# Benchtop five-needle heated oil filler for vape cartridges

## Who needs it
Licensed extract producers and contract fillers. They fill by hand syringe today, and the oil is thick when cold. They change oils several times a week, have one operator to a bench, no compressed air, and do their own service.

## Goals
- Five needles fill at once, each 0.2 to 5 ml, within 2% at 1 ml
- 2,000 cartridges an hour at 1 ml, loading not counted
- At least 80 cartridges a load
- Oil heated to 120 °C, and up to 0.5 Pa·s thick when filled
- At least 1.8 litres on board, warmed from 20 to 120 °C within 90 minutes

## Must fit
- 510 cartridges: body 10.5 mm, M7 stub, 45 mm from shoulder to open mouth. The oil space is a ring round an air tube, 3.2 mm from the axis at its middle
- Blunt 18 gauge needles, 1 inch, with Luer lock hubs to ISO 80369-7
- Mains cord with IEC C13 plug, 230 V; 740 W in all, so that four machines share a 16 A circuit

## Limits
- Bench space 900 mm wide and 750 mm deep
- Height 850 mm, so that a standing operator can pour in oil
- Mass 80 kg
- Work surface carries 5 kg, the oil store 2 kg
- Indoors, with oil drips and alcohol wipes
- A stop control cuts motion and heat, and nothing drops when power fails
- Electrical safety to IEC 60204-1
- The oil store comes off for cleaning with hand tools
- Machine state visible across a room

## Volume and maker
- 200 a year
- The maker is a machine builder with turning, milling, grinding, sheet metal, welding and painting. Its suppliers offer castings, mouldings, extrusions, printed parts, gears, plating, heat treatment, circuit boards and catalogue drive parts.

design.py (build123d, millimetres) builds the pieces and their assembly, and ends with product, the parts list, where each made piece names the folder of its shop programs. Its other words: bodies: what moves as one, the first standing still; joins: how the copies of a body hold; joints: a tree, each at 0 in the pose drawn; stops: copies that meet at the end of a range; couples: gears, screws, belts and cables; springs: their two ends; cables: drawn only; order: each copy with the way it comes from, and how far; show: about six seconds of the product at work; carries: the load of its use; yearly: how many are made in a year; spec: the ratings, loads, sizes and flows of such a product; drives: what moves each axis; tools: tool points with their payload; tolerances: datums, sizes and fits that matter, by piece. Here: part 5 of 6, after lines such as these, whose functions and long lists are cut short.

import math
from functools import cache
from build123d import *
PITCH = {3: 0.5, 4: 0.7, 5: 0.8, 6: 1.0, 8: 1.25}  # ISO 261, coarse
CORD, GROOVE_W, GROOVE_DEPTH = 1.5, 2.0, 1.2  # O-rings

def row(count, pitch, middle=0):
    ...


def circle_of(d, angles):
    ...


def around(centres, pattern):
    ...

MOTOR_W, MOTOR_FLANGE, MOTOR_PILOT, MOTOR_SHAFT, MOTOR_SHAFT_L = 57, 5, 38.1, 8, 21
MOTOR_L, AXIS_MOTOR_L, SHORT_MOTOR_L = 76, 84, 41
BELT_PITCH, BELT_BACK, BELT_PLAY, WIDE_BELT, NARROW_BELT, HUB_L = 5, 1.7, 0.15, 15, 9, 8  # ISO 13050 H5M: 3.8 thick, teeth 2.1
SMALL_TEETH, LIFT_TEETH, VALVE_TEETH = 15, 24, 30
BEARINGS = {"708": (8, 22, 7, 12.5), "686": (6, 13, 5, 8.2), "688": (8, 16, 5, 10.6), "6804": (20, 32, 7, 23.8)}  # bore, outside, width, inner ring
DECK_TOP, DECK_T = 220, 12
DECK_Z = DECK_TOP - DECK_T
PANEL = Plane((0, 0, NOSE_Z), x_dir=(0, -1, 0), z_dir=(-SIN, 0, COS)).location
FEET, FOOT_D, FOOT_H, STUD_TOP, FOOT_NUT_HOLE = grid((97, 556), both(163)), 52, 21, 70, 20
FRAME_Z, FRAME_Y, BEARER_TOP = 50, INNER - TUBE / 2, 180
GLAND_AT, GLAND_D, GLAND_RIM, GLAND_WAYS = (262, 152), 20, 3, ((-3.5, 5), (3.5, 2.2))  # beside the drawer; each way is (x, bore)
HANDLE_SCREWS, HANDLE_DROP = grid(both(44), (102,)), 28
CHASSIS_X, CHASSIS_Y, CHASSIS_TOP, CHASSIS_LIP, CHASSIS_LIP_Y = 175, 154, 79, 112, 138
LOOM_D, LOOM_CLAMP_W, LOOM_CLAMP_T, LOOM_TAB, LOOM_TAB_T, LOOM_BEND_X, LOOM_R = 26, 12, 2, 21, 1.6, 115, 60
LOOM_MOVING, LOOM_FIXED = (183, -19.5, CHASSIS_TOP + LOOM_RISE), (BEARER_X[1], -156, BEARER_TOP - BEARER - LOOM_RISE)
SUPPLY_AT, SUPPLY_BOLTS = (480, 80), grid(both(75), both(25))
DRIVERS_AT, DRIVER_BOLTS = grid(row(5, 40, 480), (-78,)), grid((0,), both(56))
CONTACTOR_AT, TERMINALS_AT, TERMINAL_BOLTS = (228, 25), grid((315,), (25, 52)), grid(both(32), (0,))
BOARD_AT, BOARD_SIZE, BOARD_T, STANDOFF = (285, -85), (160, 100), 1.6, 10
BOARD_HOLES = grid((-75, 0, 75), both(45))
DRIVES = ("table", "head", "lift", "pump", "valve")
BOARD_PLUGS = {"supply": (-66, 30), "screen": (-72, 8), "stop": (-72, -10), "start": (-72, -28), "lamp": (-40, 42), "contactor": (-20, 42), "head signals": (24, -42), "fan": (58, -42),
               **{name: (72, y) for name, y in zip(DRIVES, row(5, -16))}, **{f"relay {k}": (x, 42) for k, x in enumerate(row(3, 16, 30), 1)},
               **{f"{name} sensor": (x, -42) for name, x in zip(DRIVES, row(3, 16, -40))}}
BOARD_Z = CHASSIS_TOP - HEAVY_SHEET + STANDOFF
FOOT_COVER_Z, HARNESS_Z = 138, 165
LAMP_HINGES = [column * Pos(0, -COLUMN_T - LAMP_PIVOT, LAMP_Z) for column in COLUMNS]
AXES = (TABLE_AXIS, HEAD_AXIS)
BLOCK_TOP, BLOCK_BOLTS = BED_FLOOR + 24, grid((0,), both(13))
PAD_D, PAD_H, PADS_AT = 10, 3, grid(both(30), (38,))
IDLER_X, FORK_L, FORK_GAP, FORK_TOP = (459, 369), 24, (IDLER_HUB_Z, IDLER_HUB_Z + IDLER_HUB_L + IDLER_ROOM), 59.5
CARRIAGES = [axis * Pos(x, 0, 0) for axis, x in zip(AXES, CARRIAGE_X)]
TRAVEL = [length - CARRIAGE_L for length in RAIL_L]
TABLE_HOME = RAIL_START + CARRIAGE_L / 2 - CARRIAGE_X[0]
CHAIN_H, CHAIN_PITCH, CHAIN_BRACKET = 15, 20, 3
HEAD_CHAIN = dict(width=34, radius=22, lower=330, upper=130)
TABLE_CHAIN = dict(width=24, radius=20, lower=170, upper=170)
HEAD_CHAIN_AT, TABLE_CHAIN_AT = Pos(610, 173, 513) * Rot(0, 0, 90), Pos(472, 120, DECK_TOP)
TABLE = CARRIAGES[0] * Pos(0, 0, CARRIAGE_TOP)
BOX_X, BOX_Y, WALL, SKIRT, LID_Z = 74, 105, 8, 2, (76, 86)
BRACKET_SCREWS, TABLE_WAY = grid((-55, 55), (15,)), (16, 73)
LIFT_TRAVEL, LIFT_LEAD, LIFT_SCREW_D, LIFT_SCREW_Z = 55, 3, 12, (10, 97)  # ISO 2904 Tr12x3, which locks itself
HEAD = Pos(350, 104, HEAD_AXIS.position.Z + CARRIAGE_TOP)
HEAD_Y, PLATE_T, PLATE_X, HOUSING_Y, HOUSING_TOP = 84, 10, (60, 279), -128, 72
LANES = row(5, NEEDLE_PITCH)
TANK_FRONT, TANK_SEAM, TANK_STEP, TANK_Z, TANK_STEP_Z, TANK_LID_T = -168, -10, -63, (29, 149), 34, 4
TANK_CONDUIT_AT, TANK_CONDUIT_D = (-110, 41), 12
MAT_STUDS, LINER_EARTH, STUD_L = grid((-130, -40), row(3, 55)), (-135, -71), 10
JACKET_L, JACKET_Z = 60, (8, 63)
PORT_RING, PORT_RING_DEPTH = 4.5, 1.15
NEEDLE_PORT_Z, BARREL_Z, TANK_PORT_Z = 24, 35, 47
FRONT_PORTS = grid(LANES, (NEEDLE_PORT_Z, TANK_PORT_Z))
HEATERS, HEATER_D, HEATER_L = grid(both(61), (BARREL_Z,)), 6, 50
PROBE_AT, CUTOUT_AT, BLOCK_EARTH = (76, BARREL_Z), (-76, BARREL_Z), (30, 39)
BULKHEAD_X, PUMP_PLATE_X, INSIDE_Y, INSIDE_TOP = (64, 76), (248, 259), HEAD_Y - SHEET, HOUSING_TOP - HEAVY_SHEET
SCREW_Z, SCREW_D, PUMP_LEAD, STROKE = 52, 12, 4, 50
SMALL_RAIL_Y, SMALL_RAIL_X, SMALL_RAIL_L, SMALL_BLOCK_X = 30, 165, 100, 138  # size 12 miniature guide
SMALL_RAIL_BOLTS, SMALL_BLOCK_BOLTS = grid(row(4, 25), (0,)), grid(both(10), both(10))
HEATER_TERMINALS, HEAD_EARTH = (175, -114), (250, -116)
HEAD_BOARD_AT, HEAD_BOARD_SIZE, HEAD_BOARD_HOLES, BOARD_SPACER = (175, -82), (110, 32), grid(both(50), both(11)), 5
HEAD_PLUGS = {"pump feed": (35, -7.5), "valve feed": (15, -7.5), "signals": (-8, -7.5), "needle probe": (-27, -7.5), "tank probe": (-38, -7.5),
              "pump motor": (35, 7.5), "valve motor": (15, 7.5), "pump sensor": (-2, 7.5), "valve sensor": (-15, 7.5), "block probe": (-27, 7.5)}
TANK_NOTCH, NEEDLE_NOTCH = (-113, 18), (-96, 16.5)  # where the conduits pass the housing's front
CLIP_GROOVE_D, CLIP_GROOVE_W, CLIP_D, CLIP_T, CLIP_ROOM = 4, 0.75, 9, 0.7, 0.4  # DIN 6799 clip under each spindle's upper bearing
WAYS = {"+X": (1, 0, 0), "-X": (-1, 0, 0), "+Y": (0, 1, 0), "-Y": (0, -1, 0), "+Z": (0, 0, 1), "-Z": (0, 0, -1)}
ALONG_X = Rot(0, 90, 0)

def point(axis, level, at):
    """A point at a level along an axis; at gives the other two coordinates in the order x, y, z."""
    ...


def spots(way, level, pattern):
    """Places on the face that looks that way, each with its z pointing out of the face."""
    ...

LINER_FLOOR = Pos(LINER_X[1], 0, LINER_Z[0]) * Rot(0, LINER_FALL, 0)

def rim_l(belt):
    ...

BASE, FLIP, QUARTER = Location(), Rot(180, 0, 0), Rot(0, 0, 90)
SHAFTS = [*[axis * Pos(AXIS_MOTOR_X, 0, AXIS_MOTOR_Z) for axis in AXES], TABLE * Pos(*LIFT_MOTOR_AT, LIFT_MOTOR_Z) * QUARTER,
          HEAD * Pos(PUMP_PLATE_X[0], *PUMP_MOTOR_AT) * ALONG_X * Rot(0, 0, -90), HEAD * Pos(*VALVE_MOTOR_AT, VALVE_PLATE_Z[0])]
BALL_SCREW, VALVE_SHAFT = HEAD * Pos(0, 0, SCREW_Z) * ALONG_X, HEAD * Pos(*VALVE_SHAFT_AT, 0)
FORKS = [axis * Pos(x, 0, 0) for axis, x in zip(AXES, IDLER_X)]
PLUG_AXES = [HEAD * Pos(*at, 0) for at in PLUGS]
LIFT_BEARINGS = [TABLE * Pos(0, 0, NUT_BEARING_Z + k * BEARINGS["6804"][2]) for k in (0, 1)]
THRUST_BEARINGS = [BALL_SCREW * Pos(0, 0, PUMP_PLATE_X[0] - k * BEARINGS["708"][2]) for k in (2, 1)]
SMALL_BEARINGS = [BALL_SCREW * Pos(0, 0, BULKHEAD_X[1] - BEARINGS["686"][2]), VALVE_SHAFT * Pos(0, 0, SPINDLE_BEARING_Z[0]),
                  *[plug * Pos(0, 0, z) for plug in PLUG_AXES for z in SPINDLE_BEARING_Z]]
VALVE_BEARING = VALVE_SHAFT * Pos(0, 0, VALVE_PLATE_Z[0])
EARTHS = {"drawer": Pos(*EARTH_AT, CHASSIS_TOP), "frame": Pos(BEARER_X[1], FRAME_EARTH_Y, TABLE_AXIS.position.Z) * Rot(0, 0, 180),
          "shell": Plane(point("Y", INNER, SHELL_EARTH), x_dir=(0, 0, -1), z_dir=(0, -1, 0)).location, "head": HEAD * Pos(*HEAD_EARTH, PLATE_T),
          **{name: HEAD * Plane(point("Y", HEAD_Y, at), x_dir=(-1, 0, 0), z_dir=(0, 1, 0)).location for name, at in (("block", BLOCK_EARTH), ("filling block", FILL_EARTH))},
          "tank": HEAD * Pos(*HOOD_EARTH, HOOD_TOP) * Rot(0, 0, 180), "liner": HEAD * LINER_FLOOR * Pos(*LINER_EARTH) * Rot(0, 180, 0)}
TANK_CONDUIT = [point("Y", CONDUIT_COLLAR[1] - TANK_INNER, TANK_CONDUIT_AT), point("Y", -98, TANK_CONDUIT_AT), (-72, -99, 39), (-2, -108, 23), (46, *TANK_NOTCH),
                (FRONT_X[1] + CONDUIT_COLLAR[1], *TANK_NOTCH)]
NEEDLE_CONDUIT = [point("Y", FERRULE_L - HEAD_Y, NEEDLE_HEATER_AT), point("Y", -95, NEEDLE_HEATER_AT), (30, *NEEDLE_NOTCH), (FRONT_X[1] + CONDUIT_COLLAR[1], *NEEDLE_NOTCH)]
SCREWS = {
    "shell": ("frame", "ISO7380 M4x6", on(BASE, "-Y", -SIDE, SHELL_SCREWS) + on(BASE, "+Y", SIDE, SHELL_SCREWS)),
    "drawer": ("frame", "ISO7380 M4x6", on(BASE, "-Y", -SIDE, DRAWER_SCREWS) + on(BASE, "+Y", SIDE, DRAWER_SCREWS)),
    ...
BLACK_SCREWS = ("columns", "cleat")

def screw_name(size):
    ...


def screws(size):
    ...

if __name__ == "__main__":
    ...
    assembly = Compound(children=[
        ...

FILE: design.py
        *screws("ISO7380 M5x16"),  # Button screw M5x16
        *screws("ISO7380 M5x35"),  # Button screw M5x35
        *screws("ISO10642 M3x6"),  # Countersunk screw M3x6
        *screws("ISO10642 M3x10"),  # Countersunk screw M3x10
        *screws("ISO10642 M3x16"),  # Countersunk screw M3x16
        *screws("ISO10642 M4x16"),  # Countersunk screw M4x16
        *screws("ISO10642 M4x20"),  # Countersunk screw M4x20
        *screws("ISO10642 M4x25"),  # Countersunk screw M4x25
        *screws("ISO10642 M5x20"),  # Countersunk screw M5x20
        *screws("ISO4026 M4x5"),  # Set screw M4x5
    ])


# ================================================================ product
def copies(name, *numbers):
    """Names of copies: one number gives that many, two give a run."""
    return [f"{name}-{k}" for k in range(numbers[0] if len(numbers) > 1 else 1, numbers[-1] + 1)]


def screw_copies():
    names, count = {}, {}
    for holds, (_, size, places) in SCREWS.items():
        first = count.get(size, 0) + 1
        count[size] = first + len(places) - 1
        names[holds] = copies(screw_name(size), first, count[size])
    return names


def made(material, finish, *names):
    return {name: {"folder": name.lower().replace(" ", "_"), "material": material, "finish": finish} for name in names}


def bought(what, material, finish, grams, *threads, **more):
    return {"bought": what, "material": material, "finish": finish, "grams": grams, **({"threads": sum(threads, [])} if threads else {}), **more}


def tapped(way, level, pattern, m, depth):
    return [{"male": False, "d": m, "pitch": PITCH[m], "from": xyz(at), "to": xyz(at, 0, 0, -depth)} for at in spots(way, level, pattern)]


def thread(male, d, pitch, low, high):
    return [{"male": male, "d": d, "pitch": pitch, "from": [0, 0, low], "to": [0, 0, high]}]


def xyz(frame, *at):
    return [round(v, 3) for v in (frame * Pos(*at)).position]


def way(frame, *vector):
    return [round(v, 4) for v in ((frame * Pos(*vector)).position - frame.position).normalized()]


def pulley(teeth, belt, bore, hub, flanges="two"):
    return bought(f"timing pulley HTD 5M {teeth} teeth for {belt} mm belt, {flanges} flanges, bore {bore}", ALUMINIUM, "aluminium", teeth * 2,
                  tapped("+X", hub / 2, [(0, HUB_L / 2)], 4, (hub - bore) / 2))

def put(names, side="+Z", travel=60, frame=BASE):
    return {"put": [names] if isinstance(names, str) else names, "from": way(frame, *WAYS[side]), "travel": travel}


def lay(name, how="wound"):
    """An endless belt isn't wound: it is hung on the loose motor's pulley, and the plain pulley slides into it"""
    return {"put": [name], "in_place": how}


def fasten(*sets):
    """One step for each way that the screws of a set come from. Set screws, and all screws of guides and drives, go in with thread locker."""
    steps = {}
    for holds in sets:
        _, size, places = SCREWS[holds]
        for name, at in zip(SCREW_COPIES[holds], places):
            steps.setdefault((holds, *way(at, 0, 0, 1)), put([], "+Z", AXIS_MOTOR_L if holds.endswith("motor") else int(size.split("x")[1]) + 2, at))["put"].append(name)
    return list(steps.values())


def fasten_from_above(holds, travel):
    """Level screws that are lowered into the open head before they go in."""
    return {"put": SCREW_COPIES[holds], "path": [[travel * v for v in way(SCREWS[holds][2][0], 0, 0, 1)], [0, 0, 120]]}


def earth_lug(name):
    k = list(EARTHS).index(name) + 1
    return [put(f"Earth lock washer-{k}", "+Z", 60, EARTHS[name]), put(f"Earth lug-{k}", "+Z", 60, EARTHS[name])]


def earth(name):
    return [*earth_lug(name), *fasten(f"{name} earth")]


def group(name, *steps):
    return {"group": name, "steps": list(steps)}


def hinge(name, body, frame, **more):
    return {"name": name, "type": "hinge", "on": body, "moves": name, "at": xyz(frame), "axis": way(frame, 0, 0, 1), **more}


def slide(name, body, frame, axis, low, high, **more):
    return {"name": name, "type": "slide", "on": body, "moves": name, "at": xyz(frame), "axis": way(frame, *WAYS[axis]), "range": [low, high], **more}


def bearing(name, k):
    return [f"{name} bearing outer-{k}", f"{name} bearing inner-{k}"]


SCREW_COPIES = screw_copies()
ALUMINIUM, PROFILE, MILD, DC01, STAINLESS, WETTED = "aluminium 6061-T6", "aluminium 6063-T6", "mild steel S235", "steel DC01", "stainless steel 304", "stainless steel 316"
POWDER, BLACK, GOLD = "#26292d paint", "#2a2d31 anodised aluminium", "#dcc27c anodised aluminium"
MOTOR = "stepper motor NEMA 23, 57 x 76, 24 V 3 A, 1.9 N m holding"
AXIS_MOTOR = "stepper motor NEMA 23, 57 x 84, 24 V 3 A, 2.2 N m holding"
SHORT_MOTOR = "stepper motor NEMA 23, 57 x 41, 24 V 2 A, 0.55 N m holding"
GUIDE, SMALL_GUIDE = "linear ball guide EGR15U rail with sealed EGH15SA blocks", "linear ball guide MGN12 rail with MGN12H block"
SIGNAL_LAMP = "LED signal lamp, three colours, 24 V 3 W, on a folding foot with push-button lock"
LEAD_SCREW, BALL_SCREW_SET = "lead screw Tr12x3, end machined", "ball screw 1204 with flanged nut, ends machined"
IDLER, FOOT, STOP = "idler pulley HTD 5M 15 teeth on two sealed ball bearings", "levelling foot M8 x 50, pad 52", "emergency stop button 22 mm, 2 NC, 24 V 3 A"
MOTOR_PARTS = [("Axis motor-1", "Axis rotor-1"), ("Axis motor-2", "Axis rotor-2"), ("Lift motor-1", "Lift rotor-1"),
               *[(f"Motor-{k}", f"Motor rotor-{k}", *copies("Motor screw", 2 * k - 1, 2 * k)) for k in (1, 2)]]
DRIVE_PULLEYS = ["Axis pulley-1", "Axis pulley-2", "Lift pulley-1", "Small pulley-1", "Small pulley-2"]
WELD_STUDS = copies("Weld stud", len(MAT_STUDS) + 1)

PIECES = {
    **made(MILD, POWDER, "Side rail", "Top rail", "Frame post", "Bearer", "Foot bar", "Rear bar", "Runner"),
    **made(DC01, POWDER, "Base floor", "Shell", "Nose panel", "Duct foot cover", "Foot cover", "Rear strip", "Drawer front", "Duct", "Duct back", "Chain shelf",
           "End cap", "Cup bracket", "Head housing", "Housing side", "Home flag"),
    **made("galvanised steel DX51D", "zinc steel", "Drawer chassis"),
    **made(PROFILE, BLACK, "Near column", "Far column", "Table bed", "Beam", "Bed cover", "Beam cover"),
    **made("aluminium 5052-H32", BLACK, "Column strip", "Valve box panel", "Housing lid", "Sensor bracket"),
    **made("aluminium 5052-H32", "aluminium", "Heat spreader"),
    **made("aluminium 5052-H32", GOLD, "Tank housing", "Tank side"),
    **made(ALUMINIUM, BLACK, "Deck", "Column foot", "Carriage", "Belt clamp", "Motor mount", "Idler fork", "Table floor", "Front wall", "Rear wall", "Side wall", "Table lid",
           "Bearing cap", "Lift bracket", "Top plate", "Head plate", "Bulkhead", "Pump plate", "Bearing block", "Crosshead", "Pump cover", "Housing end", "Sump",
           "Housing front", "Valve box", "Valve box lid", "Valve plate", "Valve cover"),
    **made(ALUMINIUM, GOLD, "Drip cup", "Jacket", "Filling block", "Needle holder", "Tank back", "Tank floor", "Tank lid"),
    **made(ALUMINIUM, "aluminium", "Rack support"),
    **made(WETTED, "stainless steel", "Manifold", "Barrel", "Needle adapter", "Outlet bar"),
    **made(WETTED, "chrome", "Valve plug", "Plunger"),
    **made(STAINLESS, "stainless steel", "Tank liner", "Liner back", "Liner end", "Liner cleat", "Barrel clamp", "Needle spring"),
    **made("stainless steel 303", "stainless steel", "Stop rod", "Tie rod", "Valve shaft", "Valve spindle", "Nut spacer"),
    **made("steel C45", "chrome", "Lift post"),
    **made("steel C45", "blackened steel", "Valve flag"),
    **made("case-hardening steel 16MnCr5", "blackened steel", "Valve gear"),
    **made("brass C360", "brass", "Bezel"),
    **made("phenolic laminate", "#a9582f plastic", "Tray", "Thermal spacer", "Front stop", "Rear stop"),
    **made("phenolic laminate", "black plastic", "Heat shield", "Valve insulator"),
    **made("felt", "black rubber", "Valve lagging"),
    **made("acetal POM", "white plastic", "Cartridge rack"),
    "Sight pane": bought("oblong sight glass 47 x 21 x 2, borosilicate, edges ground", "glass", "clear", 4),
    **made("rubber FKM", "black rubber", "Pane gasket", "Barrel gasket", "Needle gasket", "Lid gasket"),
    **made("rubber NBR", "black rubber", "Bed seal"),
    **made("FR4", "green plastic", "Control board", "Head board"),
    **made("phosphor bronze", "bronze", "Lift nut"),
    **{screw_name(size): {"bought": size, "finish": "blackened steel" if holds in BLACK_SCREWS else "stainless steel"} for holds, (_, size, _) in SCREWS.items()},
    **{f"{name} bearing {ring}": {"bought": f"BEARING {number}"} for name, number in (("Lift", 6804), ("Small", 686), ("Valve", 688)) for ring in ("inner", "outer")},
    **{f"Thrust bearing {ring}": bought("angular contact ball bearing 708, 8 x 22 x 7, of a matched pair", "steel", "steel", grams) for ring, grams in (("inner", 4), ("outer", 8))},
    "Foot nut": {"bought": "ISO4032 M8"}, "Earth nut": {"bought": "ISO4032 M4"}, "Fan nut": {"bought": "ISO10511 M4"}, "Lock nut": {"bought": "ISO10511 M8x1"},
    "Clinch nut": {"bought": "CLINCH M4"}, "Small clinch nut": {"bought": "CLINCH M3"}, "Standoff": {"bought": "STANDOFF M3x10"}, "Idler pin": {"bought": "ISO2338 5x50"},
    "End stop": {"bought": "FOOT 10x3"}, "Lift stop": {"bought": "FOOT 12x7"}, "Rack washer": {"bought": "NYLON M3"}, "Spreader nut": {"bought": "ISO4032 M4"},
    "Spindle clip": {"bought": f"DIN6799 {CLIP_GROOVE_D}"}, "Fork washer": {"bought": "ISO7089 M4", "finish": "stainless steel"},
    **{f"{name} O-ring": {"bought": f"ORING {bore}x{CORD}", "material": "rubber FKM"} for name, bore in (("Plug", 7.5), ("Plunger", 9.5), ("Port", PORT_RING))},
    "Foot pad": bought(FOOT, "PA6", "black plastic", 35),
    "Foot stud": bought(FOOT, "steel", "zinc steel", 25, thread(True, 8, PITCH[8], FOOT_H + 10, STUD_TOP)),
    "Stop button": bought(STOP, "PA6", "#e9b622 plastic", 35, thread(True, 22, 1, 0, -12)),
    "Stop mushroom": bought(STOP, "PA6", "#b8202e plastic", 12),
    "Start button": bought("metal push button 22 mm, 1 NO, 24 V 2 A", "stainless steel", "stainless steel", 40, thread(True, 22, 1, 0, -12)),
    "Panel nut": bought("panel nut M22x1", "brass", "zinc steel", 6, thread(False, 22, 1, 0, 4)),
    "Touch screen": bought("4.3 inch serial touch panel 24 V 4 W with spring clips", "ABS", "black plastic", 250),
    "Mains inlet": bought("snap-in IEC C14 inlet with two-pole switch, 6.3 A fuse and filter, 250 V", "PA6 V0", "black plastic", 90),
    "Cord plug": bought("IEC C13 plug of a 3 x 1 mm2 mains cord, with moulded strain relief", "PVC", "black plastic", 40),
    "Earth lug": bought("ring lug M4 for 1.5 mm2", "copper", "zinc steel", 1), "Earth lock washer": bought("serrated lock washer 4.3", "steel", "zinc steel", 0.2),
    "Grommet": bought("rubber grommet 8 x 1.5", "rubber EPDM", "black rubber", 1), "Column grommet": bought("rubber sleeve grommet 20 x 10", "rubber EPDM", "black rubber", 2),
    "Shell grommet": bought("rubber grommet 40 x 1.5", "rubber EPDM", "black rubber", 3),
    "Deck gland": bought("split sealing grommet 20 x 12 with a raised rim, two ways", "rubber NBR", "black rubber", 6),
    "Loom clamp": bought("rubber-lined P-clip 26 x 12", "steel", "zinc steel", 12), "Board spacer": bought("spacer 3.2 x 6 x 5", "PA6", "white plastic", 0.1),
    "Weld stud": bought("ISO 13918 weld stud PT M4x10", "stainless steel", "stainless steel", 1, thread(True, 4, PITCH[4], 0, STUD_L)),
    "Fan": bought("fan 70 x 15, 24 V 2 W", "PBT-GF30", "black plastic", 50),
    "Fan guard": bought("wire fan guard 70", "steel", "chrome", 14),
    "Handle": bought("drop handle, 88 centres", "stainless steel", "chrome", 65, tapped("-X", 0, [(y, 0) for y, _ in HANDLE_SCREWS], 4, 9)),
    "Power supply": bought("enclosed power supply 115/230 V to 24 V 14.6 A 350 W", "aluminium", "aluminium", 760, tapped("-Z", 0, SUPPLY_BOLTS, 4, 6)),
    "Stepper driver": bought("microstep driver 24 V 4.2 A with keyed plugs", "aluminium", "black plastic", 230),
    "Solid-state relay": bought("solid-state relay 230 V 10 A, input 24 V", "PBT-GF30 V0", "grey plastic", 100),
    "Contactor": bought("contactor, 3 poles 20 A, coil 24 V", "PA6 V0", "grey plastic", 220),
    "Terminal strip": bought("touch-proof terminal strip, six poles, each with bridged push-in contacts, 250 V 16 A", "PA6 V0", "green plastic", 30),
    "Lamp base": bought(SIGNAL_LAMP, "ABS", "black plastic", 90), "Lamp lock button": bought(SIGNAL_LAMP, "ABS", "#d23a32 plastic", 1),
    "Lamp stem": bought(SIGNAL_LAMP, "ABS", "black plastic", 70), "Lamp lens": bought(SIGNAL_LAMP, "PC", "white plastic", 35),
    "Lamp cap": bought(SIGNAL_LAMP, "ABS", "black plastic", 12), "Lamp screw": bought(SIGNAL_LAMP, "steel", "zinc steel", 0.2),
    **{f"{name} {part}": bought(f"cable chain 10 x {width} with end brackets", "PA6", "black plastic", grams)
       for name, width, links in (("Table", 20, 60), ("Head", 30, 100)) for part, grams in (("cable chain", links), ("chain bracket", 4))},
    "Table rail": bought(GUIDE, "steel", "steel", 465), "Head rail": bought(GUIDE, "steel", "steel", 355),
    "Guide block": bought(GUIDE, "steel", "steel", 90, tapped("+Z", 24, BLOCK_BOLTS, 4, 6.5)),
    "Pump rail": bought(SMALL_GUIDE, "steel", "steel", 65),
    "Pump guide block": bought(SMALL_GUIDE, "steel", "steel", 54, tapped("+Z", 13, SMALL_BLOCK_BOLTS, 3, 4)),
    "Ball bushing": bought("flanged linear ball bushing LMK10L", "steel", "steel", 85),
    "Idler": bought(IDLER, "aluminium", "aluminium", 20), "Idler hub": bought(IDLER, "steel", "steel", 5),
    "Motor": bought(MOTOR, "steel", "black paint", 1030), "Motor rotor": bought(MOTOR, "steel", "steel", 20), "Motor screw": bought(MOTOR, "steel", "zinc steel", 0.2),
    "Axis motor": bought(AXIS_MOTOR, "steel", "black paint", 1130), "Axis rotor": bought(AXIS_MOTOR, "steel", "steel", 20),
    "Lift motor": bought(SHORT_MOTOR, "steel", "black paint", 440), "Lift rotor": bought(SHORT_MOTOR, "steel", "steel", 20),
    "Axis pulley": bought(f"timing pulley HTD 5M {SMALL_TEETH} teeth for {WIDE_BELT} mm belt, two flanges, no hub, bore {MOTOR_SHAFT}", ALUMINIUM, "aluminium", 18,
                          tapped("+X", 9, [(0, rim_l(WIDE_BELT) / 2)], 4, 9 - MOTOR_SHAFT / 2)),
    "Small pulley": pulley(SMALL_TEETH, NARROW_BELT, MOTOR_SHAFT, 18), "Screw pulley": pulley(SMALL_TEETH, NARROW_BELT, MOTOR_SHAFT, 18, "no"),
    "Lift pulley": pulley(LIFT_TEETH, NARROW_BELT, MOTOR_SHAFT, 18), "Nut pulley": pulley(LIFT_TEETH, NARROW_BELT, BEARINGS["6804"][0], 30, "no"),
    "Valve pulley": pulley(VALVE_TEETH, NARROW_BELT, MOTOR_SHAFT, 18, "no"),
    **{f"{name} belt": bought(f"open-ended timing belt HTD 5M-{WIDE_BELT}, cut to {length}", "rubber CR", "black rubber", round(length / 19)) for name, length in (("Table", 925), ("Head", 745))},
    **{f"{name} belt": bought(f"timing belt HTD {length}-5M-{NARROW_BELT}", "rubber CR", "black rubber", round(length / 31)) for name, length in (("Lift", 240), ("Pump", 190), ("Valve", 235))},
    "Home sensor": bought("flat inductive proximity sensor 24 V, top sensing, range 4 on all metals", "PBT-GF30", "black plastic", 4),
    "Valve sensor": bought("flat Hall sensor 24 V, switching at 10 mT, for 150 C", "PBT-GF30", "black plastic", 4),
    "Head sensor": bought("flat Hall sensor 36 x 10 x 5, 24 V, switching at 10 mT", "aluminium", "aluminium", 4),
    "Magnet": bought("disc magnet 5 x 3, NdFeB N42SH for 150 C", "steel", "chrome", 0.4),
    "Lift screw": bought(LEAD_SCREW, "steel", "steel", 60, tapped("+Z", LIFT_SCREW_Z[1] + 2, [(0, 0)], 5, 16), thread(True, LIFT_SCREW_D, LIFT_LEAD, *LIFT_SCREW_Z)),
    "Ball screw": bought(BALL_SCREW_SET, "steel", "steel", 150, thread(True, 8, 1, PUMP_PLATE_X[0] - 2, PUMP_PLATE_X[0] + 10)),
    "Ball nut": bought(BALL_SCREW_SET, "steel", "steel", 110),
    "Stop washer": bought("rubber buffer ring 7.7 x 14 x 3", "rubber NBR", "black rubber", 1),
    "Cable tie": bought("cable tie 4.8 x 250", "PA6", "white plastic", 1, flexible=True),
    "Needle": bought("blunt dispensing needle 18 gauge x 1 inch, metal Luer lock hub", WETTED, "stainless steel", 2),
    "Block heater": bought("cartridge heater 6 x 50, 230 V 100 W, earthed", "stainless steel", "stainless steel", 9),
    "Needle heater": bought("cartridge heater 6 x 50, 230 V 40 W, earthed, with thermistor and thermal fuse", "stainless steel", "stainless steel", 9),
    "Temperature sensor": bought("thermistor probe 4 x 20, NTC 100k", "stainless steel", "stainless steel", 2),
    "Thermal fuse": bought("thermal fuse 150 C, 250 V 10 A, insulated", "copper", "steel", 2),
    "Tank heater": bought("silicone heating mat 134 x 154, 230 V 150 W (0.76 W/cm2), punched for studs", "silicone", "#b5452a plastic", 45),
    "Tank cut-out": bought("insulated bimetal cut-out with eye, 160 C, 250 V 6 A", "bakelite", "black plastic", 2),
    "Tank thermistor": bought("thermistor with eye, NTC 100k, sheathed lead", "stainless steel", "stainless steel", 2),
    "Tank conduit": bought("corrugated flexible conduit 12", "PA6", "black plastic", 10, flexible=True), "Conduit ferrule": bought("crimp ferrule 12 x 11", "stainless steel", "stainless steel", 2),
    "Conduit clip": bought("cable tie 3.6 on a self-adhesive foot", "PA6", "black plastic", 1, flexible=True),
    "Needle conduit": bought("corrugated flexible conduit 9, heat stabilised for 150 C", "PA6", "black plastic", 4, flexible=True),
    "Conduit collar": bought("crimp collar 12 x 15 x 4", "aluminium", "aluminium", 0.7), "Small conduit collar": bought("crimp collar 9 x 12 x 4", "aluminium", "aluminium", 0.5),
    "Small conduit ferrule": bought("crimp ferrule 9 x 8", "stainless steel", "stainless steel", 1),
}

BODIES = {
    "frame": ["Deck-1"],
    "table": ["Carriage-1", "Belt clamp-1", *copies("Guide block", 4), "Table floor-1", "Front wall-1", "Rear wall-1", *copies("Side wall", 2), "Table lid-1",
              *copies("Ball bushing", 4), *copies("Lift bearing outer", 2), "Bearing cap-1", "Lift bracket-1", "Lift motor-1", "Lift belt-1", *copies("Lift stop", 2),
              "Home sensor-2", "Home flag-1", "Cup bracket-1", "Drip cup-1", "Table chain bracket-1"],
    "lift": ["Top plate-1", *copies("Lift post", 4), "Lift screw-1", "Stop rod-1", "Stop washer-1", "Tray-1", *copies("Rack support", 2), "Cartridge rack-1",
             *copies("Rack washer", 4)],
    "lift nut": ["Lift nut-1", "Nut spacer-1", "Nut pulley-1", *copies("Lift bearing inner", 2)],
    "head": ["Carriage-2", "Belt clamp-2", *copies("Guide block", 5, 8), "Head plate-1", "Bulkhead-1", "Pump plate-1", *copies("Tie rod", 2), "Bearing block-1", "Rear stop-1",
             *copies("Thrust bearing outer", 2), *copies("Small bearing outer", len(SMALL_BEARINGS)), *copies("Pump rail", 2), "Pump belt-1", "Pump cover-1",
             "Head housing-1", "Housing lid-1", "Housing front-1", "Housing side-1", "Housing end-1", *copies("Small clinch nut", 6, 7), "Grommet-1",
             *copies("Cable tie", 2), *copies("Motor", 2), *copies("Motor screw", 4), "Home sensor-3", "Head sensor-1", "Valve sensor-1", "Sensor bracket-1",
             "Terminal strip-3", "Head board-1", *copies("Board spacer", 4), "Head chain bracket-1",
             "Sump-1", "Bezel-1", "Sight pane-1", "Pane gasket-1", "Jacket-1", "Heat shield-1", *copies("Thermal spacer", 4), "Manifold-1", "Barrel clamp-1",
             *copies("Port O-ring", len(FRONT_PORTS)), "Filling block-1", "Needle holder-1",
             *[name for piece in ("Barrel", "Barrel gasket", "Needle adapter", "Needle gasket", "Needle", "Needle spring") for name in copies(piece, len(LANES))],
             *copies("Block heater", 2), "Needle heater-1", "Temperature sensor-1", "Thermal fuse-1", "Tank back-1", "Tank housing-1", "Tank side-1", "Tank floor-1",
             "Tank liner-1", "Liner back-1", *copies("Liner end", 2), *copies("Liner cleat", 2), "Outlet bar-1", *WELD_STUDS, "Tank heater-1", "Heat spreader-1",
             *copies("Spreader nut", len(MAT_STUDS)), "Tank cut-out-1", "Tank thermistor-1", "Tank conduit-1", "Conduit ferrule-1", *copies("Conduit collar", 2), "Conduit clip-1",
             "Needle conduit-1", "Small conduit ferrule-1", "Small conduit collar-1", "Valve insulator-1", "Valve lagging-1",
             "Valve box-1", "Valve box lid-1", "Valve box panel-1", "Valve plate-1", "Valve cover-1", "Valve bearing outer-1", "Valve belt-1",
             *copies("Earth lug", 4, 8), *copies("Earth lock washer", 4, 8), *copies("Earth nut", 3, 4)],
    "tank lid": ["Tank lid-1", "Lid gasket-1"],
    "pump": ["Crosshead-1", "Front stop-1", "Ball nut-1", *copies("Pump guide block", 2), *copies("Plunger", 5), *copies("Plunger O-ring", 10)],
    "ball screw": ["Ball screw-1", "Lock nut-1", "Screw pulley-1", *copies("Thrust bearing inner", 2), "Small bearing inner-1"],
    "valve": ["Valve shaft-1", "Valve gear-6", "Valve flag-1", "Magnet-1", "Valve pulley-1", "Valve bearing inner-1", "Small bearing inner-2"],
    **{f"plug {k}": [f"Valve plug-{k}", f"Valve spindle-{k}", f"Spindle clip-{k}", f"Valve gear-{k}", *copies("Plug O-ring", 2 * k - 1, 2 * k), *copies("Small bearing inner", 2 * k + 1, 2 * k + 2)]
       for k in range(1, 6)},
    **{f"{name} rotor": [rotor, wheel] for name, (_, rotor, *_), wheel in zip(DRIVES, MOTOR_PARTS, DRIVE_PULLEYS)},
    **{f"{name} idler": [f"Idler-{k}"] for k, name in enumerate(DRIVES[:2], 1)},
    "lamp": ["Lamp stem-1", "Lamp lens-1", "Lamp cap-1"],
    "far lamp": ["Lamp stem-2", "Lamp lens-2", "Lamp cap-2"],
}
for holds, (body, _, _) in SCREWS.items():
    BODIES[body] += SCREW_COPIES[holds]

WELDS = [
    *[(f"Foot bar-{k}", other) for k in (1, 2, 3) for other in ("Side rail-1", "Side rail-2", "Base floor-1")],
    *[(runner, bar) for runner in copies("Runner", 2) for bar in copies("Foot bar", 2, 3)],
    *[(post, f"{rail}-{side}") for side in (1, 2) for post in copies("Frame post", 4 * side - 3, 4 * side) for rail in ("Side rail", "Top rail")],
    ("Bearer-1", "Frame post-2"), ("Bearer-1", "Frame post-6"), ("Bearer-2", "Frame post-3"), ("Bearer-2", "Frame post-7"),
    ("Rear bar-1", "Top rail-1"), ("Rear bar-1", "Top rail-2"),
    ("Nose panel-1", "Shell-1"), ("Foot cover-1", "Shell-1"), ("Duct foot cover-1", "Shell-1"),  # TIG, ground flush
    ("Tank floor-1", "Tank housing-1"), ("Tank side-1", "Tank housing-1"), ("Tank side-1", "Tank floor-1"),  # TIG, ground flush
    *[(end, sheet) for end in copies("Liner end", 2) for sheet in ("Tank liner-1", "Liner back-1")],  # TIG
    *[(other, "Liner back-1") for other in ("Tank liner-1", "Outlet bar-1", *copies("Liner cleat", 2))],  # TIG
    *[(stud, "Tank liner-1") for stud in WELD_STUDS],  # by capacitor discharge, which leaves the wetted side unmarked
]
JOINS = [
    *[[a, b, "weld"] for a, b in WELDS],
    *[[nut, "Drawer front-1", "press"] for nut in copies("Clinch nut", 4)],
    *[[nut, sheet, "press"] for nut, sheet in zip(copies("Small clinch nut", 7), 3 * ["Duct back-1"] + 2 * ["Chain shelf-1"] + 2 * ["Head housing-1"])],
    *[[post, "Drawer chassis-1", "press"] for post in copies("Standoff", len(BOARD_HOLES))],
    *[[f"Idler pin-{k}", f"{other}-{k}", "press"] for k in (1, 2) for other in ("Idler fork", "Idler hub")],
    *[[pad, holder, "glue"] for pad, holder in zip(copies("End stop", 8), [f"{part}-{k}" for k in (1, 2) for part in ("Motor mount", "Idler fork") for _ in PADS_AT])],
    *[[pad, "Table lid-1", "glue"] for pad in copies("Lift stop", 2)],
    ["Stop washer-1", "Stop rod-1", "press"], ["Lid gasket-1", "Tank lid-1", "glue"], ["Magnet-1", "Valve flag-1", "glue"], ["Magnet-2", "Beam cover-1", "glue"],
    ["Front stop-1", "Crosshead-1", "glue"], ["Rear stop-1", "Bearing block-1", "glue"], ["Valve lagging-1", "Valve box-1", "glue"],
    *[[spacer, "Bulkhead-1", "glue"] for spacer in copies("Thermal spacer", 4)],
    *[[seal, "Deck-1", "glue"] for seal in copies("Bed seal", 2)],
    ["Small bearing outer-1", "Bulkhead-1", "press"], ["Small bearing outer-2", "Valve box-1", "press"],  # their shafts float in them
    ["Valve bearing inner-1", "Valve shaft-1", "glue"],  # retaining compound
    *[[f"Small bearing outer-{2 * k + n}", housing, "press"] for k in range(1, 6) for n, housing in ((1, "Valve box-1"), (2, "Valve box lid-1"))],
    *[[f"Small bearing inner-{2 * k + 1}", f"Valve spindle-{k}", "glue"] for k in range(1, 6)],  # retaining compound; the upper end floats
    ["Touch screen-1", "Nose panel-1", "snap"], ["Mains inlet-1", "Shell-1", "snap"], ["Drip cup-1", "Cup bracket-1", "rests"],
    ["Cable tie-1", "Motor-1", "tie"], ["Cable tie-2", "Motor-2", "tie"],
    *[[name, "Jacket-1", "glue"] for name in (*copies("Block heater", 2), "Temperature sensor-1", "Thermal fuse-1")],  # heat-conducting cement
    ["Needle heater-1", "Filling block-1", "glue"], ["Conduit clip-1", "Tank housing-1", "glue"],
    *[[ring, "Tank conduit-1", "crimp"] for ring in ("Conduit ferrule-1", *copies("Conduit collar", 2))],
    *[[ring, "Needle conduit-1", "crimp"] for ring in ("Small conduit ferrule-1", "Small conduit collar-1")],
    ["Column grommet-1", "Far column-1", "press"], ["Deck gland-1", "Deck-1", "press"],
    ["Cord plug-1", "Mains inlet-1", "press"],  # held by its contacts' springs, and pulled out by hand
]

JOINTS = [
    slide("table", "frame", CARRIAGES[0] * Pos(0, 0, BLOCK_TOP), "+X", TABLE_HOME, TABLE_HOME + TRAVEL[0]),
    slide("head", "frame", CARRIAGES[1] * Pos(0, 0, BLOCK_TOP), "+X", 0, TRAVEL[1]),
    slide("lift", "table", TABLE * Pos(0, 0, LID_Z[0]), "+Z", 0, LIFT_TRAVEL),
    slide("pump", "head", BALL_SCREW * Pos(0, 0, SMALL_BLOCK_X), "+Z", 0, STROKE),
    hinge("valve", "head", VALVE_BEARING, range=[0, 90]),  # the controller's range; nothing stops it
    *[hinge(f"{name} rotor", body, shaft) for name, body, shaft in zip(DRIVES, ("frame", "frame", "table", "head", "head"), SHAFTS)],
    *[hinge(f"{name} idler", "frame", fork * Pos(0, 0, sum(FORK_GAP) / 2)) for name, fork in zip(DRIVES, FORKS)],
    hinge("lift nut", "table", LIFT_BEARINGS[1]), hinge("ball screw", "head", THRUST_BEARINGS[1]),
    *[hinge(f"plug {k}", "head", plug * Pos(0, 0, BARREL_Z)) for k, plug in enumerate(PLUG_AXES, 1)],
    *[hinge(name, "frame", pivot * ALONG_X, range=[0, 90], holds_by=[f"Lamp base-{k}", f"Lamp stem-{k}"])
      for k, (name, pivot) in enumerate(zip(("lamp", "far lamp"), LAMP_HINGES), 1)],  # the button's lock is inside the foot
    slide("tank lid", "head", HEAD * Pos(TANK_FRONT / 2, 0, TANK_Z[1]), "+Z", 0, 40, loose=True),
]
COUPLES = [
    *[{"follows": f"{name} rotor", "drive": name, "ratio": -360 / (SMALL_TEETH * BELT_PITCH), "between": [f"Axis pulley-{k}", f"Belt clamp-{k}"], "belt": f"{name.title()} belt-1"}
      for k, name in enumerate(DRIVES[:2], 1)],
    *[{"follows": f"{name} idler", "drive": f"{name} rotor", "between": [f"Idler-{k}", f"Axis pulley-{k}"], "belt": f"{name.title()} belt-1"} for k, name in enumerate(DRIVES[:2], 1)],
    {"follows": "lift nut", "drive": "lift", "ratio": -360 / LIFT_LEAD, "between": ["Lift nut-1", "Lift screw-1"]},
    {"follows": "lift rotor", "drive": "lift nut", "between": ["Lift pulley-1", "Nut pulley-1"], "belt": "Lift belt-1"},
    {"follows": "ball screw", "drive": "pump", "ratio": -360 / PUMP_LEAD, "between": ["Ball screw-1", "Ball nut-1"], "unit": True},
    {"follows": "pump rotor", "drive": "ball screw", "between": ["Small pulley-1", "Screw pulley-1"], "belt": "Pump belt-1"},
    {"follows": "valve rotor", "drive": "valve", "between": ["Small pulley-2", "Valve pulley-1"], "belt": "Valve belt-1"},
    *[{"follows": f"plug {k}", "drive": f"plug {k - 1}" if k > 1 else "valve", "ratio": -1, "between": [f"Valve gear-{k}", f"Valve gear-{k - 1 or 6}"]} for k in range(1, 6)],
]
STOPS = [
    {"joint": "table", "at": TABLE_HOME, "between": ["Carriage-1", "End stop-1"]}, {"joint": "table", "at": TABLE_HOME + TRAVEL[0], "between": ["Carriage-1", "End stop-3"]},
    {"joint": "head", "at": 0, "between": ["Carriage-2", "End stop-5"]}, {"joint": "head", "at": TRAVEL[1], "between": ["Carriage-2", "End stop-7"]},
    {"joint": "lift", "at": 0, "between": ["Top plate-1", "Lift stop-1"]}, {"joint": "lift", "at": LIFT_TRAVEL, "between": ["Stop washer-1", "Table lid-1"]},
    {"joint": "pump", "at": 0, "between": ["Front stop-1", "Bulkhead-1"]}, {"joint": "pump", "at": STROKE, "between": ["Ball nut-1", "Rear stop-1"]},
]


def motor_with_pulley(k):
    return group(f"{DRIVES[k]} motor", put(list(MOTOR_PARTS[k])), put(DRIVE_PULLEYS[k], "+Z", 30, SHAFTS[k]), *fasten(f"{DRIVES[k]} pulley"))


def axis_unit(k, bed_copy, *last):
    name, axis, n = DRIVES[k], AXES[k], k + 1
    blocks, rails, pads = copies("Guide block", 4 * k + 1, 4 * n), copies(f"{name.title()} rail", 2), copies("End stop", 4 * k + 1, 4 * n)
    return group(
        f"{name} axis", put(bed_copy), put(rails), *fasten(f"{name} rails"), put(blocks[2:], "-X", 110, axis), put(blocks[:2], "-X", 70, axis),
        group(f"{name} drive", put(f"Motor mount-{n}"), motor_with_pulley(k), put(f"@{name} motor", "-Z"), *fasten(f"{name} motor"), put(pads[:2], "+X", 10, axis)),
        put(f"@{name} drive", "-X", 80, axis), *fasten(f"{name} mount"),
        group(f"{name} fork", put(f"Idler fork-{n}"), put([f"Idler-{n}", f"Idler hub-{n}"], "-X", 40, axis), put(f"Idler pin-{n}"), put(pads[2:], "-X", 10, axis)),
        put(f"@{name} fork"), put(f"Carriage-{n}"), *fasten(f"{name} carriage inner", f"{name} carriage outer"),
        lay(f"{name.title()} belt-1", "threaded"), put(f"Belt clamp-{n}"), put(copies("Fork washer", 2 * k + 1, 2 * n)), *fasten(f"{name} clamp", f"{name} fork"), *last)


def plug_steps(k):
    """The plug is pushed through to take its lower ring from below, so that no ring passes a port."""
    plug, lower, upper = f"Valve plug-{k}", *copies("Plug O-ring", 2 * k - 1, 2 * k)
    return [group(f"plug {k}", put(plug), put(upper, "+Z", 40)), put(f"@plug {k}"), put(lower, "-Z", 15) | {"aside": {plug: [0, 0, -5], upper: [0, 0, -5]}}]


def spindle_steps(k):
    return [put(bearing("Small", 2 * k + 1), "-Z", 20), put(f"Valve spindle-{k}", "-Z", 80), put(f"Valve gear-{k}", "+Z", 70), *fasten(f"gear {k}"), put(f"Spindle clip-{k}", "+X", 10)]


DRAWER = group(
    "drawer", put("Drawer front-1"), put(copies("Clinch nut", 2), "+Y", 10), put(copies("Clinch nut", 3, 4), "-Y", 10), put("Drawer chassis-1", "-X"),
    put(copies("Standoff", len(BOARD_HOLES)), "-Z", 20), put("Handle-1", "+X"), *fasten("handle"),
    put(["Power supply-1", *copies("Stepper driver", 5), *copies("Solid-state relay", 3), "Contactor-1", *copies("Terminal strip", 2), "Control board-1"]), *fasten("supply", "electrics", "board"),
    *earth("drawer"), put("Earth nut-1", "-Z", 10), put("Loom clamp-1"), *fasten("drawer loom"))
# The drawer goes in, and its loom is laid, while the base is open from above.
BASE_STEPS = [
    put("Side rail-1"), put(copies("Foot bar", 3)), put("Side rail-2"), put(copies("Runner", 2)), put(copies("Frame post", 8)), put(copies("Bearer", 2)),
    put(copies("Top rail", 2)), put("Rear bar-1"), put("Base floor-1", "-Z", 20),
    *[step for k in range(1, 5) for step in (group(f"foot {k}", put([f"Foot pad-{k}", f"Foot stud-{k}"]), put(f"Foot nut-{k}")), put(f"@foot {k}", "-Z", 30))],
    group("shell", put("Shell-1"), put("Nose panel-1", frame=PANEL), put("Duct foot cover-1", "-Y"), put("Foot cover-1", "+Y"),
          put(["Stop button-1", "Stop mushroom-1"], frame=PANEL), put("Start button-1", frame=PANEL), put(copies("Panel nut", 2), "-Z", 40, PANEL), put("Touch screen-1", frame=PANEL)),
    put("@shell", "+Z", 200), *fasten("shell"), put("Mains inlet-1", "+Y"), put("Fan-1", "+Y"), put("Fan guard-1", "-Y"), *fasten("fan"), put(copies("Fan nut", 4), "+Y", 15),
    put("Shell grommet-1", "+Y", 10), put("Shell grommet-2", "-Y", 10), *earth("frame"), *earth("shell"), put("Earth nut-2", "-Y"),
    put("Loom clamp-2", "-Z", 20), *fasten("frame loom"), DRAWER, put("@drawer", "+X", 450), *fasten("drawer stop", "drawer"),
    put("Deck-1"), *fasten("deck bolts", "deck"), put("Deck gland-1"),
    axis_unit(0, "Table bed-1", put("Home sensor-1"), *fasten("table sensor"), put("Home flag-1"), *fasten("home flag"), put("End cap-1", "-X"), put("End cap-2", "+X"), *fasten("end caps")),
    put("@table axis", "+Z", 120), *fasten("bed"), put("Bed seal-1", "-Y"), put("Bed seal-2", "+Y"), put("Bed cover-1"), *fasten("bed cover"),
]
TABLE_STEPS = [
    group("table box", put("Table floor-1"), put(["Front wall-1", "Rear wall-1"]), *fasten("end walls"), put("Home sensor-2"), *fasten("lift sensor"),
          put("Cup bracket-1", "+X"), *fasten("cup bracket", "cup pegs"), put("Table chain bracket-1", "-Z", 20), *fasten("table chain")),
    lay("Table cable chain-1", "threaded"), *fasten("table chain foot"), put("@table box"), *fasten("table floor"),
    group("lift", put("Table lid-1"), put(bearing("Lift", 1)), put(bearing("Lift", 2)),
          put("Bearing cap-1"), *fasten("bearing cap"), put("Lift nut-1"), put("Nut spacer-1", "-Z"),
          group("lift drive", put("Lift bracket-1"), put(list(MOTOR_PARTS[2]), "-Z"), *fasten("lift motor"), put("Lift pulley-1"), *fasten("lift pulley")),
          put("@lift drive", "-Z"), lay("Lift belt-1"), put("Nut pulley-1", "-Z"), *fasten("nut pulley", "lift bracket"),
          put(copies("Side wall", 2), "-Z"), *fasten("side walls"), put(copies("Lift stop", 2)),
          put("Lift screw-1", "+Z", 100), group("top plate", put("Top plate-1"), put(copies("Lift post", 4), "-Z"), *fasten("posts")), put("@top plate", "+Z", 130),
          group("stop rod", put("Stop rod-1"), put("Stop washer-1", "+Z", 90)), put("@stop rod", "-Z", 100), *fasten("top plate"),
          # The bushings go on last: the posts place them before they are screwed tight.
          put(copies("Ball bushing", 4), "-Z", 110), *fasten("bushings")),
    put("@lift", "+Z", 120), *fasten("table lid"),
    group("tray", put("Tray-1"), put(copies("Rack support", 2)), *fasten("supports")), put("@tray"), *fasten("tray"), put("Cartridge rack-1"), put(copies("Rack washer", 4)), *fasten("rack"),
]
BRIDGE_STEPS = [
    put(copies("Column foot", 2)), *fasten("column feet"), put("Near column-1", "-Y"), put("Far column-1", "+Y"), *fasten("columns"),
    put("Column grommet-1", "-Y", 20), put(copies("Column strip", 2), "+Z", 360),
    axis_unit(1, "Beam-1"), put("@head axis", "+Z", 130), *fasten("beam large", "beam small"),
    group("beam cover", put("Beam cover-1"), put("Magnet-2", "-Z")), put("@beam cover"), *fasten("beam cover"),
]
HOT_BLOCK = group(
    "hot block", put("Jacket-1"), group("manifold", put("Manifold-1"), *[step for k in range(1, 6) for step in plug_steps(k)]), put("@manifold"), *fasten("manifold"),
    put("Heat shield-1", "-Z"), *fasten("heat shield"),
    put([*copies("Block heater", 2), "Temperature sensor-1", "Thermal fuse-1"], "+X"),
    group("valve box", put("Valve box-1"), put(bearing("Small", 2), "-Z", 20), *[step for k in range(1, 6) for step in spindle_steps(k)]),
    put("Valve insulator-1"), put("@valve box"), *fasten("valve box"),
    group("valve shaft", put("Valve shaft-1"), put("Valve flag-1", "-Z", 70), put("Magnet-1", "+X", 10), put("Valve gear-6", "-Z"), *fasten("valve shaft")), put("@valve shaft", "+Z", 100),
    group("box lid", put("Valve box lid-1"), *[put(bearing("Small", 2 * k + 2), "-Z", 20) for k in range(1, 6)]), put("@box lid"), *fasten("box lid"),
    put("Valve box panel-1", "+X"), *fasten("valve lid"), put("Sensor bracket-1", "+X"), *fasten("sensor bracket"), put("Valve sensor-1", "+X"), *fasten("valve sensor"),
    put("Valve lagging-1", "-X"), put(bearing("Valve", 1)), put("Valve plate-1"), *fasten("valve plate"),
    motor_with_pulley(4), put("@valve motor", "-Z"), lay("Valve belt-1"), put("Valve pulley-1"), *fasten("shaft pulley", "valve motor"),
    put("Valve cover-1"), *fasten("valve cover under", "valve cover over"),
    group("needle conduit", put("Needle conduit-1"), put("Small conduit ferrule-1", "+Y", 10), put("Small conduit collar-1", "+X", 10)),
    group("filling block", put("Filling block-1"), put("Needle heater-1", "-Y", 70), put("@needle conduit", "-Y", 20), *fasten("ferrule"), *earth("filling block")),
    put(copies("Port O-ring", len(FRONT_PORTS)), "-X", 10), put("@filling block", "-X", 100), *fasten("filling block"),
    group("needles", put("Needle holder-1"), *[put(copies(piece, len(LANES))) for piece in ("Needle spring", "Needle", "Needle adapter", "Needle gasket")]),
    put("@needles", "-Z"), *fasten("needle holder"), put("Tank back-1", "-X"), *fasten("tank back"),
    put(copies("Barrel gasket", 5), "+X"), put(copies("Barrel", 5), "+X"), put("Barrel clamp-1", "+X"), *fasten("barrel clamp"),
    *[step for k in range(1, 6) for step in (group(f"plunger {k}", put(f"Plunger-{k}"), put(f"Plunger O-ring-{2 * k}", "-X", 15), put(f"Plunger O-ring-{2 * k - 1}", "-X", 10)),
                                             put(f"@plunger {k}", "+X", 80))])
LINER = group(
    "liner", put("Tank liner-1"), put(WELD_STUDS, "-Z", 20, LINER_FLOOR), put("Liner back-1", "+X"), put(["Outlet bar-1", *copies("Liner cleat", 2)], "+X"),
    put("Liner end-1", "-Y"), put("Liner end-2", "+Y"),
    *[put(names, "-Z", 30, LINER_FLOOR) for names in ("Tank heater-1", "Heat spreader-1", ["Tank cut-out-1", "Tank thermistor-1"], copies("Spreader nut", len(MAT_STUDS)))],
    *earth_lug("liner"), put("Earth nut-4", "-Z", 30, LINER_FLOOR))
TANK_HOUSING = group(
    "tank housing", put("Tank housing-1"), put("Tank floor-1", "-Z"), put("Tank side-1", "+Y"), *earth("tank"), put("Earth nut-3"),
    put("Tank conduit-1", "-Y", 20), put("Conduit collar-1", "+Y", 6), put("Conduit ferrule-1", "+X", 35), put("Conduit collar-2", "+X", 10), lay("Conduit clip-1", "tied"))
# The head is built and leak-tested on the bench. The tank goes on last but for the housing, and so comes off first for cleaning once that is open.
HEAD_STEPS = [
    group("head", put("Head plate-1"), put("Bulkhead-1"), *fasten("bulkhead"), put(bearing("Small", 1), "+X", 20),
          put(copies("Pump rail", 2)), *fasten("small rails"), put(copies("Pump guide block", 2), "+X", 105), put(copies("Tie rod", 2), "+X", 20), *fasten("tie rods"),
          put(copies("Thermal spacer", 4), "-X", 10), HOT_BLOCK, put("@hot block", "-X", 140), *fasten("hot block"),
          put("Home sensor-3", "-Y", 90), put(copies("Board spacer", 4), "+Z", 20), put("Head board-1", "-Y"), *fasten("pump sensor", "head board"),
          put("Terminal strip-3"), *fasten("heater plugs"), put("Head sensor-1", "-Z"), *fasten("head sensor"), *earth("head"), *earth("block"),
          group("crosshead", put("Crosshead-1"), put("Front stop-1", "-X"), *fasten("pump flag")), put("@crosshead", "+Z", 70), *fasten("crosshead"),
          put(["Ball screw-1", "Ball nut-1"], "+X", 220), *fasten("ball nut"),
          group("bearing block", put("Bearing block-1"), put("Rear stop-1", "-X")), put("@bearing block", "+X", 80),
          put(bearing("Thrust", 1), "+X"), put(bearing("Thrust", 2), "+X"), put("Lock nut-1", "+X"),
          put("Pump plate-1", "+X"), *fasten("pump plate", "pump plate foot"), motor_with_pulley(3), put("@pump motor", "-X", 30),
          lay("Pump belt-1"), put("Screw pulley-1", "+X"), *fasten("screw pulley"), fasten_from_above("pump motor", 90), put("Pump cover-1", "+X"), *fasten("pump cover"),
          group("sump", put("Sump-1"), put("Pane gasket-1", "-Y"), put("Sight pane-1", "-Y"), put("Bezel-1", "-Y"), *fasten("bezel")), put("@sump", "-Z"), *fasten("sump"),
          LINER, put("@liner", "-X"), fasten_from_above("outlet", 90), *fasten("cleat"), TANK_HOUSING, put("@tank housing", "-X", 180), *fasten("tank housing"),
          put("Housing front-1", "+Z", 30), put("Housing end-1", "+X"), *fasten("housing front", "housing end"), lay("Cable tie-1", "tied"), lay("Cable tie-2", "tied"),
          group("head housing", put("Head housing-1"), put(copies("Small clinch nut", 6, 7), "-Z", 5)), put("@head housing", "-Y"), put("Housing side-1", "+Y"),
          put("Housing lid-1", "-Y", 240), *fasten("housing", "housing side", "housing lid"), put("Grommet-1", "+Z", 10)),
    put("@head"), *fasten("head plate"),
]
CLOSING_STEPS = [
    put("Head chain bracket-1", "-Z", 20), *fasten("head chain"),
    group("shelf", put("Chain shelf-1"), put(copies("Small clinch nut", 4, 5), "-Z", 5)), put("@shelf", "+X"), *fasten("shelf"),
    lay("Head cable chain-1", "threaded"), *fasten("head chain foot"),
    group("duct back", put("Duct back-1"), put(copies("Small clinch nut", 3), "-X", 5)), put("@duct back", "-Y"), *fasten("duct back"), put("Duct-1", "-Y"), *fasten("duct"),
    put(["Lamp base-1", "Lamp lock button-1", *copies("Lamp screw", 4), *BODIES["lamp"]], "-Y"),
    put(["Lamp base-2", "Lamp lock button-2", *copies("Lamp screw", 5, 8), *BODIES["far lamp"]], "+Y"), *fasten("lamp", "lamp foot"),
    put("Rear strip-1", "+X"), *fasten("rear strip"),
    {"put": ["Drip cup-1"], "path": [[0, 0, 5], [0, -260, 0]]}, group("tank lid", put("Tank lid-1"), put("Lid gasket-1", "-Z")), put("@tank lid"), put("Cord plug-1", "+Y"),
]


def run(*corners, body="frame", frame=BASE, radius=None):
    return [(body, Vector(xyz(frame, *corner)), radius) for corner in corners]

def cable(d, corners, finish="black rubber"):
    """A cable along straights between corners, with bends of a little over three diameters."""
    places = [at for _, at, _ in corners]
    runs = [(b - a).normalized() for a, b in zip(places, places[1:])]
    through = [(corners[0][0], places[0], runs[0])]
    for (body, at, radius), before, after in zip(corners[1:], runs, runs[1:]):
        reach = (radius or 3.2 * d) * math.tan(math.radians(before.get_angle(after)) / 2)
        through += [(body, at - before * reach, before), (body, at + after * reach, after)]
    through.append((corners[-1][0], places[-1], runs[-1]))
    through = [stop for stop, following in zip(through, through[1:]) if (stop[1] - following[1]).length > 0.5] + through[-1:]
    return {"d": d, "finish": finish, "through": [[body, [round(v, 2) for v in at], [round(v, 3) for v in heading]] for body, at, heading in through]}


def beside(corners, shift):
    """The way that runs parallel to another; shift leads across to it at the start."""
    places = [at for _, at, _ in corners]
    runs = [(b - a).normalized() for a, b in zip(places, places[1:])]
    parallel = []
    for (body, at, radius), before, after in zip(corners, [runs[0], *runs], [*runs, runs[-1]]):
        mitre = shift - before * (shift.dot(after) / (1 + before.dot(after)))
        parallel.append((body, at + mitre, radius and radius - shift.dot(after) / before.cross(after).length))
        shift = mitre - after * mitre.dot(after)
    return parallel


def cores(d, colours, corners):
    """Single cores that lie loose in a ring along one way. Each bends by itself, in the chains to 8 diameters or more."""
    across, count = Plane((0, 0, 0), z_dir=corners[1][1] - corners[0][1]), len(colours)
    ring = circle_of(d / math.sin(math.pi / count), [360 * k / count for k in range(count)])
    return [cable(d, beside(corners, across.from_local_coords(at)), f"{colour} rubber") for at, colour in zip(ring, colours)]


def on_head(*corners):
    return run(*corners, body="head", frame=HEAD)


def chain_bend(place, chain, across):
    r = chain["radius"]
    return run((r, across, CHAIN_H / 2), (r, across, CHAIN_H / 2 + 2 * r), frame=place, radius=r)


def loom(lead, *start, forward=False):
    """From above the drawer down into its loom, and round the loop that unrolls as the drawer is pulled out. Leads for the front turn back over the bearers."""
    (_, *moving), (x, *fixed) = LOOM_MOVING, LOOM_FIXED
    corners = run((start[-1][0], *moving)) + run((LOOM_BEND_X, *moving), (LOOM_BEND_X, *fixed), radius=LOOM_R)
    over = (fixed[0], (BEARER_TOP + DECK_Z) / 2)
    corners += run((x + 36, *fixed), (x + 36, *over), radius=24) + run((x - 25, *over)) if forward else run((x + 22, *fixed))
    lane = beside(corners, Vector(0, *LOOM_LANES[lead]))
    return run(*start, (lane[0][1].X, lane[0][1].Y, start[-1][2])) + lane


def from_driver(name):
    """Out of a driver's motor plug, and forward over the row of drivers."""
    x, y = DRIVER_X[DRIVERS.index(name)], DRIVERS_AT[0][1]
    return ((x - 5, y - 36, PLUG_Z), (x - 22, y - 36, PLUG_Z), (x - 22, y, PLUG_Z + 3), (DRIVER_X[0] - 60 - (x - DRIVER_X[0]) / 6, y, PLUG_Z + 3))


def head_chain(lane):
    """From the loom through foot cover, duct and chain; lane sets the leads side by side."""
    z, duct, chain = HARNESS_Z - lane, 590 + lane, HEAD_CHAIN_AT.position + Vector(lane, 0, CHAIN_H / 2)
    return (run((505, -170, z), (505, -211, z), (duct, -211, z), (duct, -218, chain.Z), (duct, -194, chain.Z), (chain.X, -165, chain.Z))
            + chain_bend(HEAD_CHAIN_AT, HEAD_CHAIN, -lane) + on_head((CHAIN_END_X + lane, -66, CHAIN_END_Z)))


def to_head(lane, socket):
    """On up through the head plate, and down into a socket."""
    x, z = CHAIN_END_X + lane - 6, 52 + lane
    return head_chain(lane) + on_head((x, -96, CHAIN_END_Z), (x, -96, z), (*socket[:2], z), socket)


def to_table(k, *end):
    """From the loom under the bed, up through a way of the deck's gland and along the chain, into the table box from below."""
    lane = GLAND_WAYS[k][0]
    gland, x, y, low = (GLAND_AT[0] + lane, GLAND_AT[1]), TABLE_WAY[0] + 0.8 * lane, TABLE_CHAIN_AT.position.Y - lane, DECK_TOP + CHAIN_H / 2
    high = low + 2 * TABLE_CHAIN["radius"] - TABLE.position.Z
    return (run((gland[0], -150, 194), (gland[0], -70, 168), (*gland, 168), (*gland, low + 5), (285, y, low)) + chain_bend(TABLE_CHAIN_AT, TABLE_CHAIN, -lane)
            + run((79, y, high), (54, y, -9), (x, y, -9), (x, TABLE_WAY[1] + 15, -9), *end, body="table", frame=TABLE))


def from_socket(name, z=0):
    """Out of a pole of the head's heater strip, up to a height."""
    x, y = row(6, 9, HEATER_TERMINALS[0])[HEATER_SOCKETS.index(name)], HEATER_TERMINALS[1]
    return ((x, y, PLATE_T + 12), (x, y, z))


def from_plug(name, z=0):
    """Out of a plug on the head's board, up to a height."""
    x, y = around([HEAD_BOARD_AT], [HEAD_PLUGS[name]])[0]
    return ((x, y, PLATE_T + BOARD_SPACER + 9), (x, y, z))


def heater_wire(socket, lift, *corners, end=()):
    """One core from the heaters' terminal strip; lift sets cores that share a way above each other."""
    k = HEATER_SOCKETS.index(socket)
    raised = [(x, y, z + lift) for x, y, z in corners]
    return cable(1.4, on_head(*from_socket(socket, 36 + 2 * k), (135, HEATER_TERMINALS[1], 36 + 2 * k), *raised) + list(end), CORES.get(socket, "brown rubber"))


def under_tank(*corners):
    return run(*corners, body="head", frame=HEAD * LINER_FLOOR)


def over_pump(x):
    """Across the head: under the tie rods, and over the front stop and the ways of the key for the outlet screws."""
    return [(x, -78, 48), (x, -58, 55), (x, -36, 64.5), (x, 36, 64.5), (x, 58, 55)]


def from_terminal(strip, k, z):
    """Out of a socket of the drawer's mains strip (0) or heater strip (1), up to a height."""
    x, y = row(6, 9, TERMINALS_AT[strip][0])[k], TERMINALS_AT[strip][1]
    return ((x, y, CHASSIS_TOP + 12), (x, y, z))


def to_lug(name, straight, body="frame"):
    return run((-15 - straight, 0, 3), (-15, 0, 3), body=body, frame=EARTHS[name])


def from_board(plug, z):
    """Out of a plug on the control board, up to a height."""
    x, y = around([BOARD_AT], [BOARD_PLUGS[plug]])[0]
    return ((x, y, BOARD_Z + 9), (x, y, z))


DRIVERS = ("table", "lift", "head", "pump", "valve")
DRIVER_X, PLUG_Z = [x for x, _ in DRIVERS_AT], CHASSIS_TOP + 64
HEATER_SOCKETS = ("tank", "needles", "block", "fused", "neutral", "earth")
CORES = {"neutral": "blue rubber", "earth": "green rubber"}
MOTOR_CORES = 4 * ["black"]
LOOM_LANES = dict(zip(("heaters", "mains", "table", "head", "lift", "pump", "valve", "lamp", "screen", "stop", "start", "signals", "fan", "table sensor", "head sensor", "lift sensor", "far lamp"),
                      [(0, 0), *circle_of(12, range(0, 360, 60)), *circle_of(21, [*range(10, 360, 40), 347])]))
CHAIN_END_X, CHAIN_END_Z = HEAD_CHAIN_AT.position.X - HEAD.position.X, -CHAIN_BRACKET - CHAIN_H / 2
TO_TANK = [(110, *TANK_NOTCH), *TANK_CONDUIT[-2:0:-1], point("Y", -73, TANK_CONDUIT_AT)]
TO_NEEDLES = [(112, -104, 30), (96, *NEEDLE_NOTCH), *NEEDLE_CONDUIT[-2:0:-1], NEEDLE_CONDUIT[0]]
TO_FUSE = [(90, *CUTOUT_AT), (JACKET_L, *CUTOUT_AT)]
TO_BLOCK = [[(86, *HEATERS[0]), (JACKET_L, *HEATERS[0])], [*over_pump(88), (88, HEATERS[1][0], 44), (78, *HEATERS[1]), (JACKET_L, *HEATERS[1])]]
TO_FAR_SIDE = [*over_pump(93), (93, 72, BLOCK_EARTH[1]), (78, 72, BLOCK_EARTH[1])]
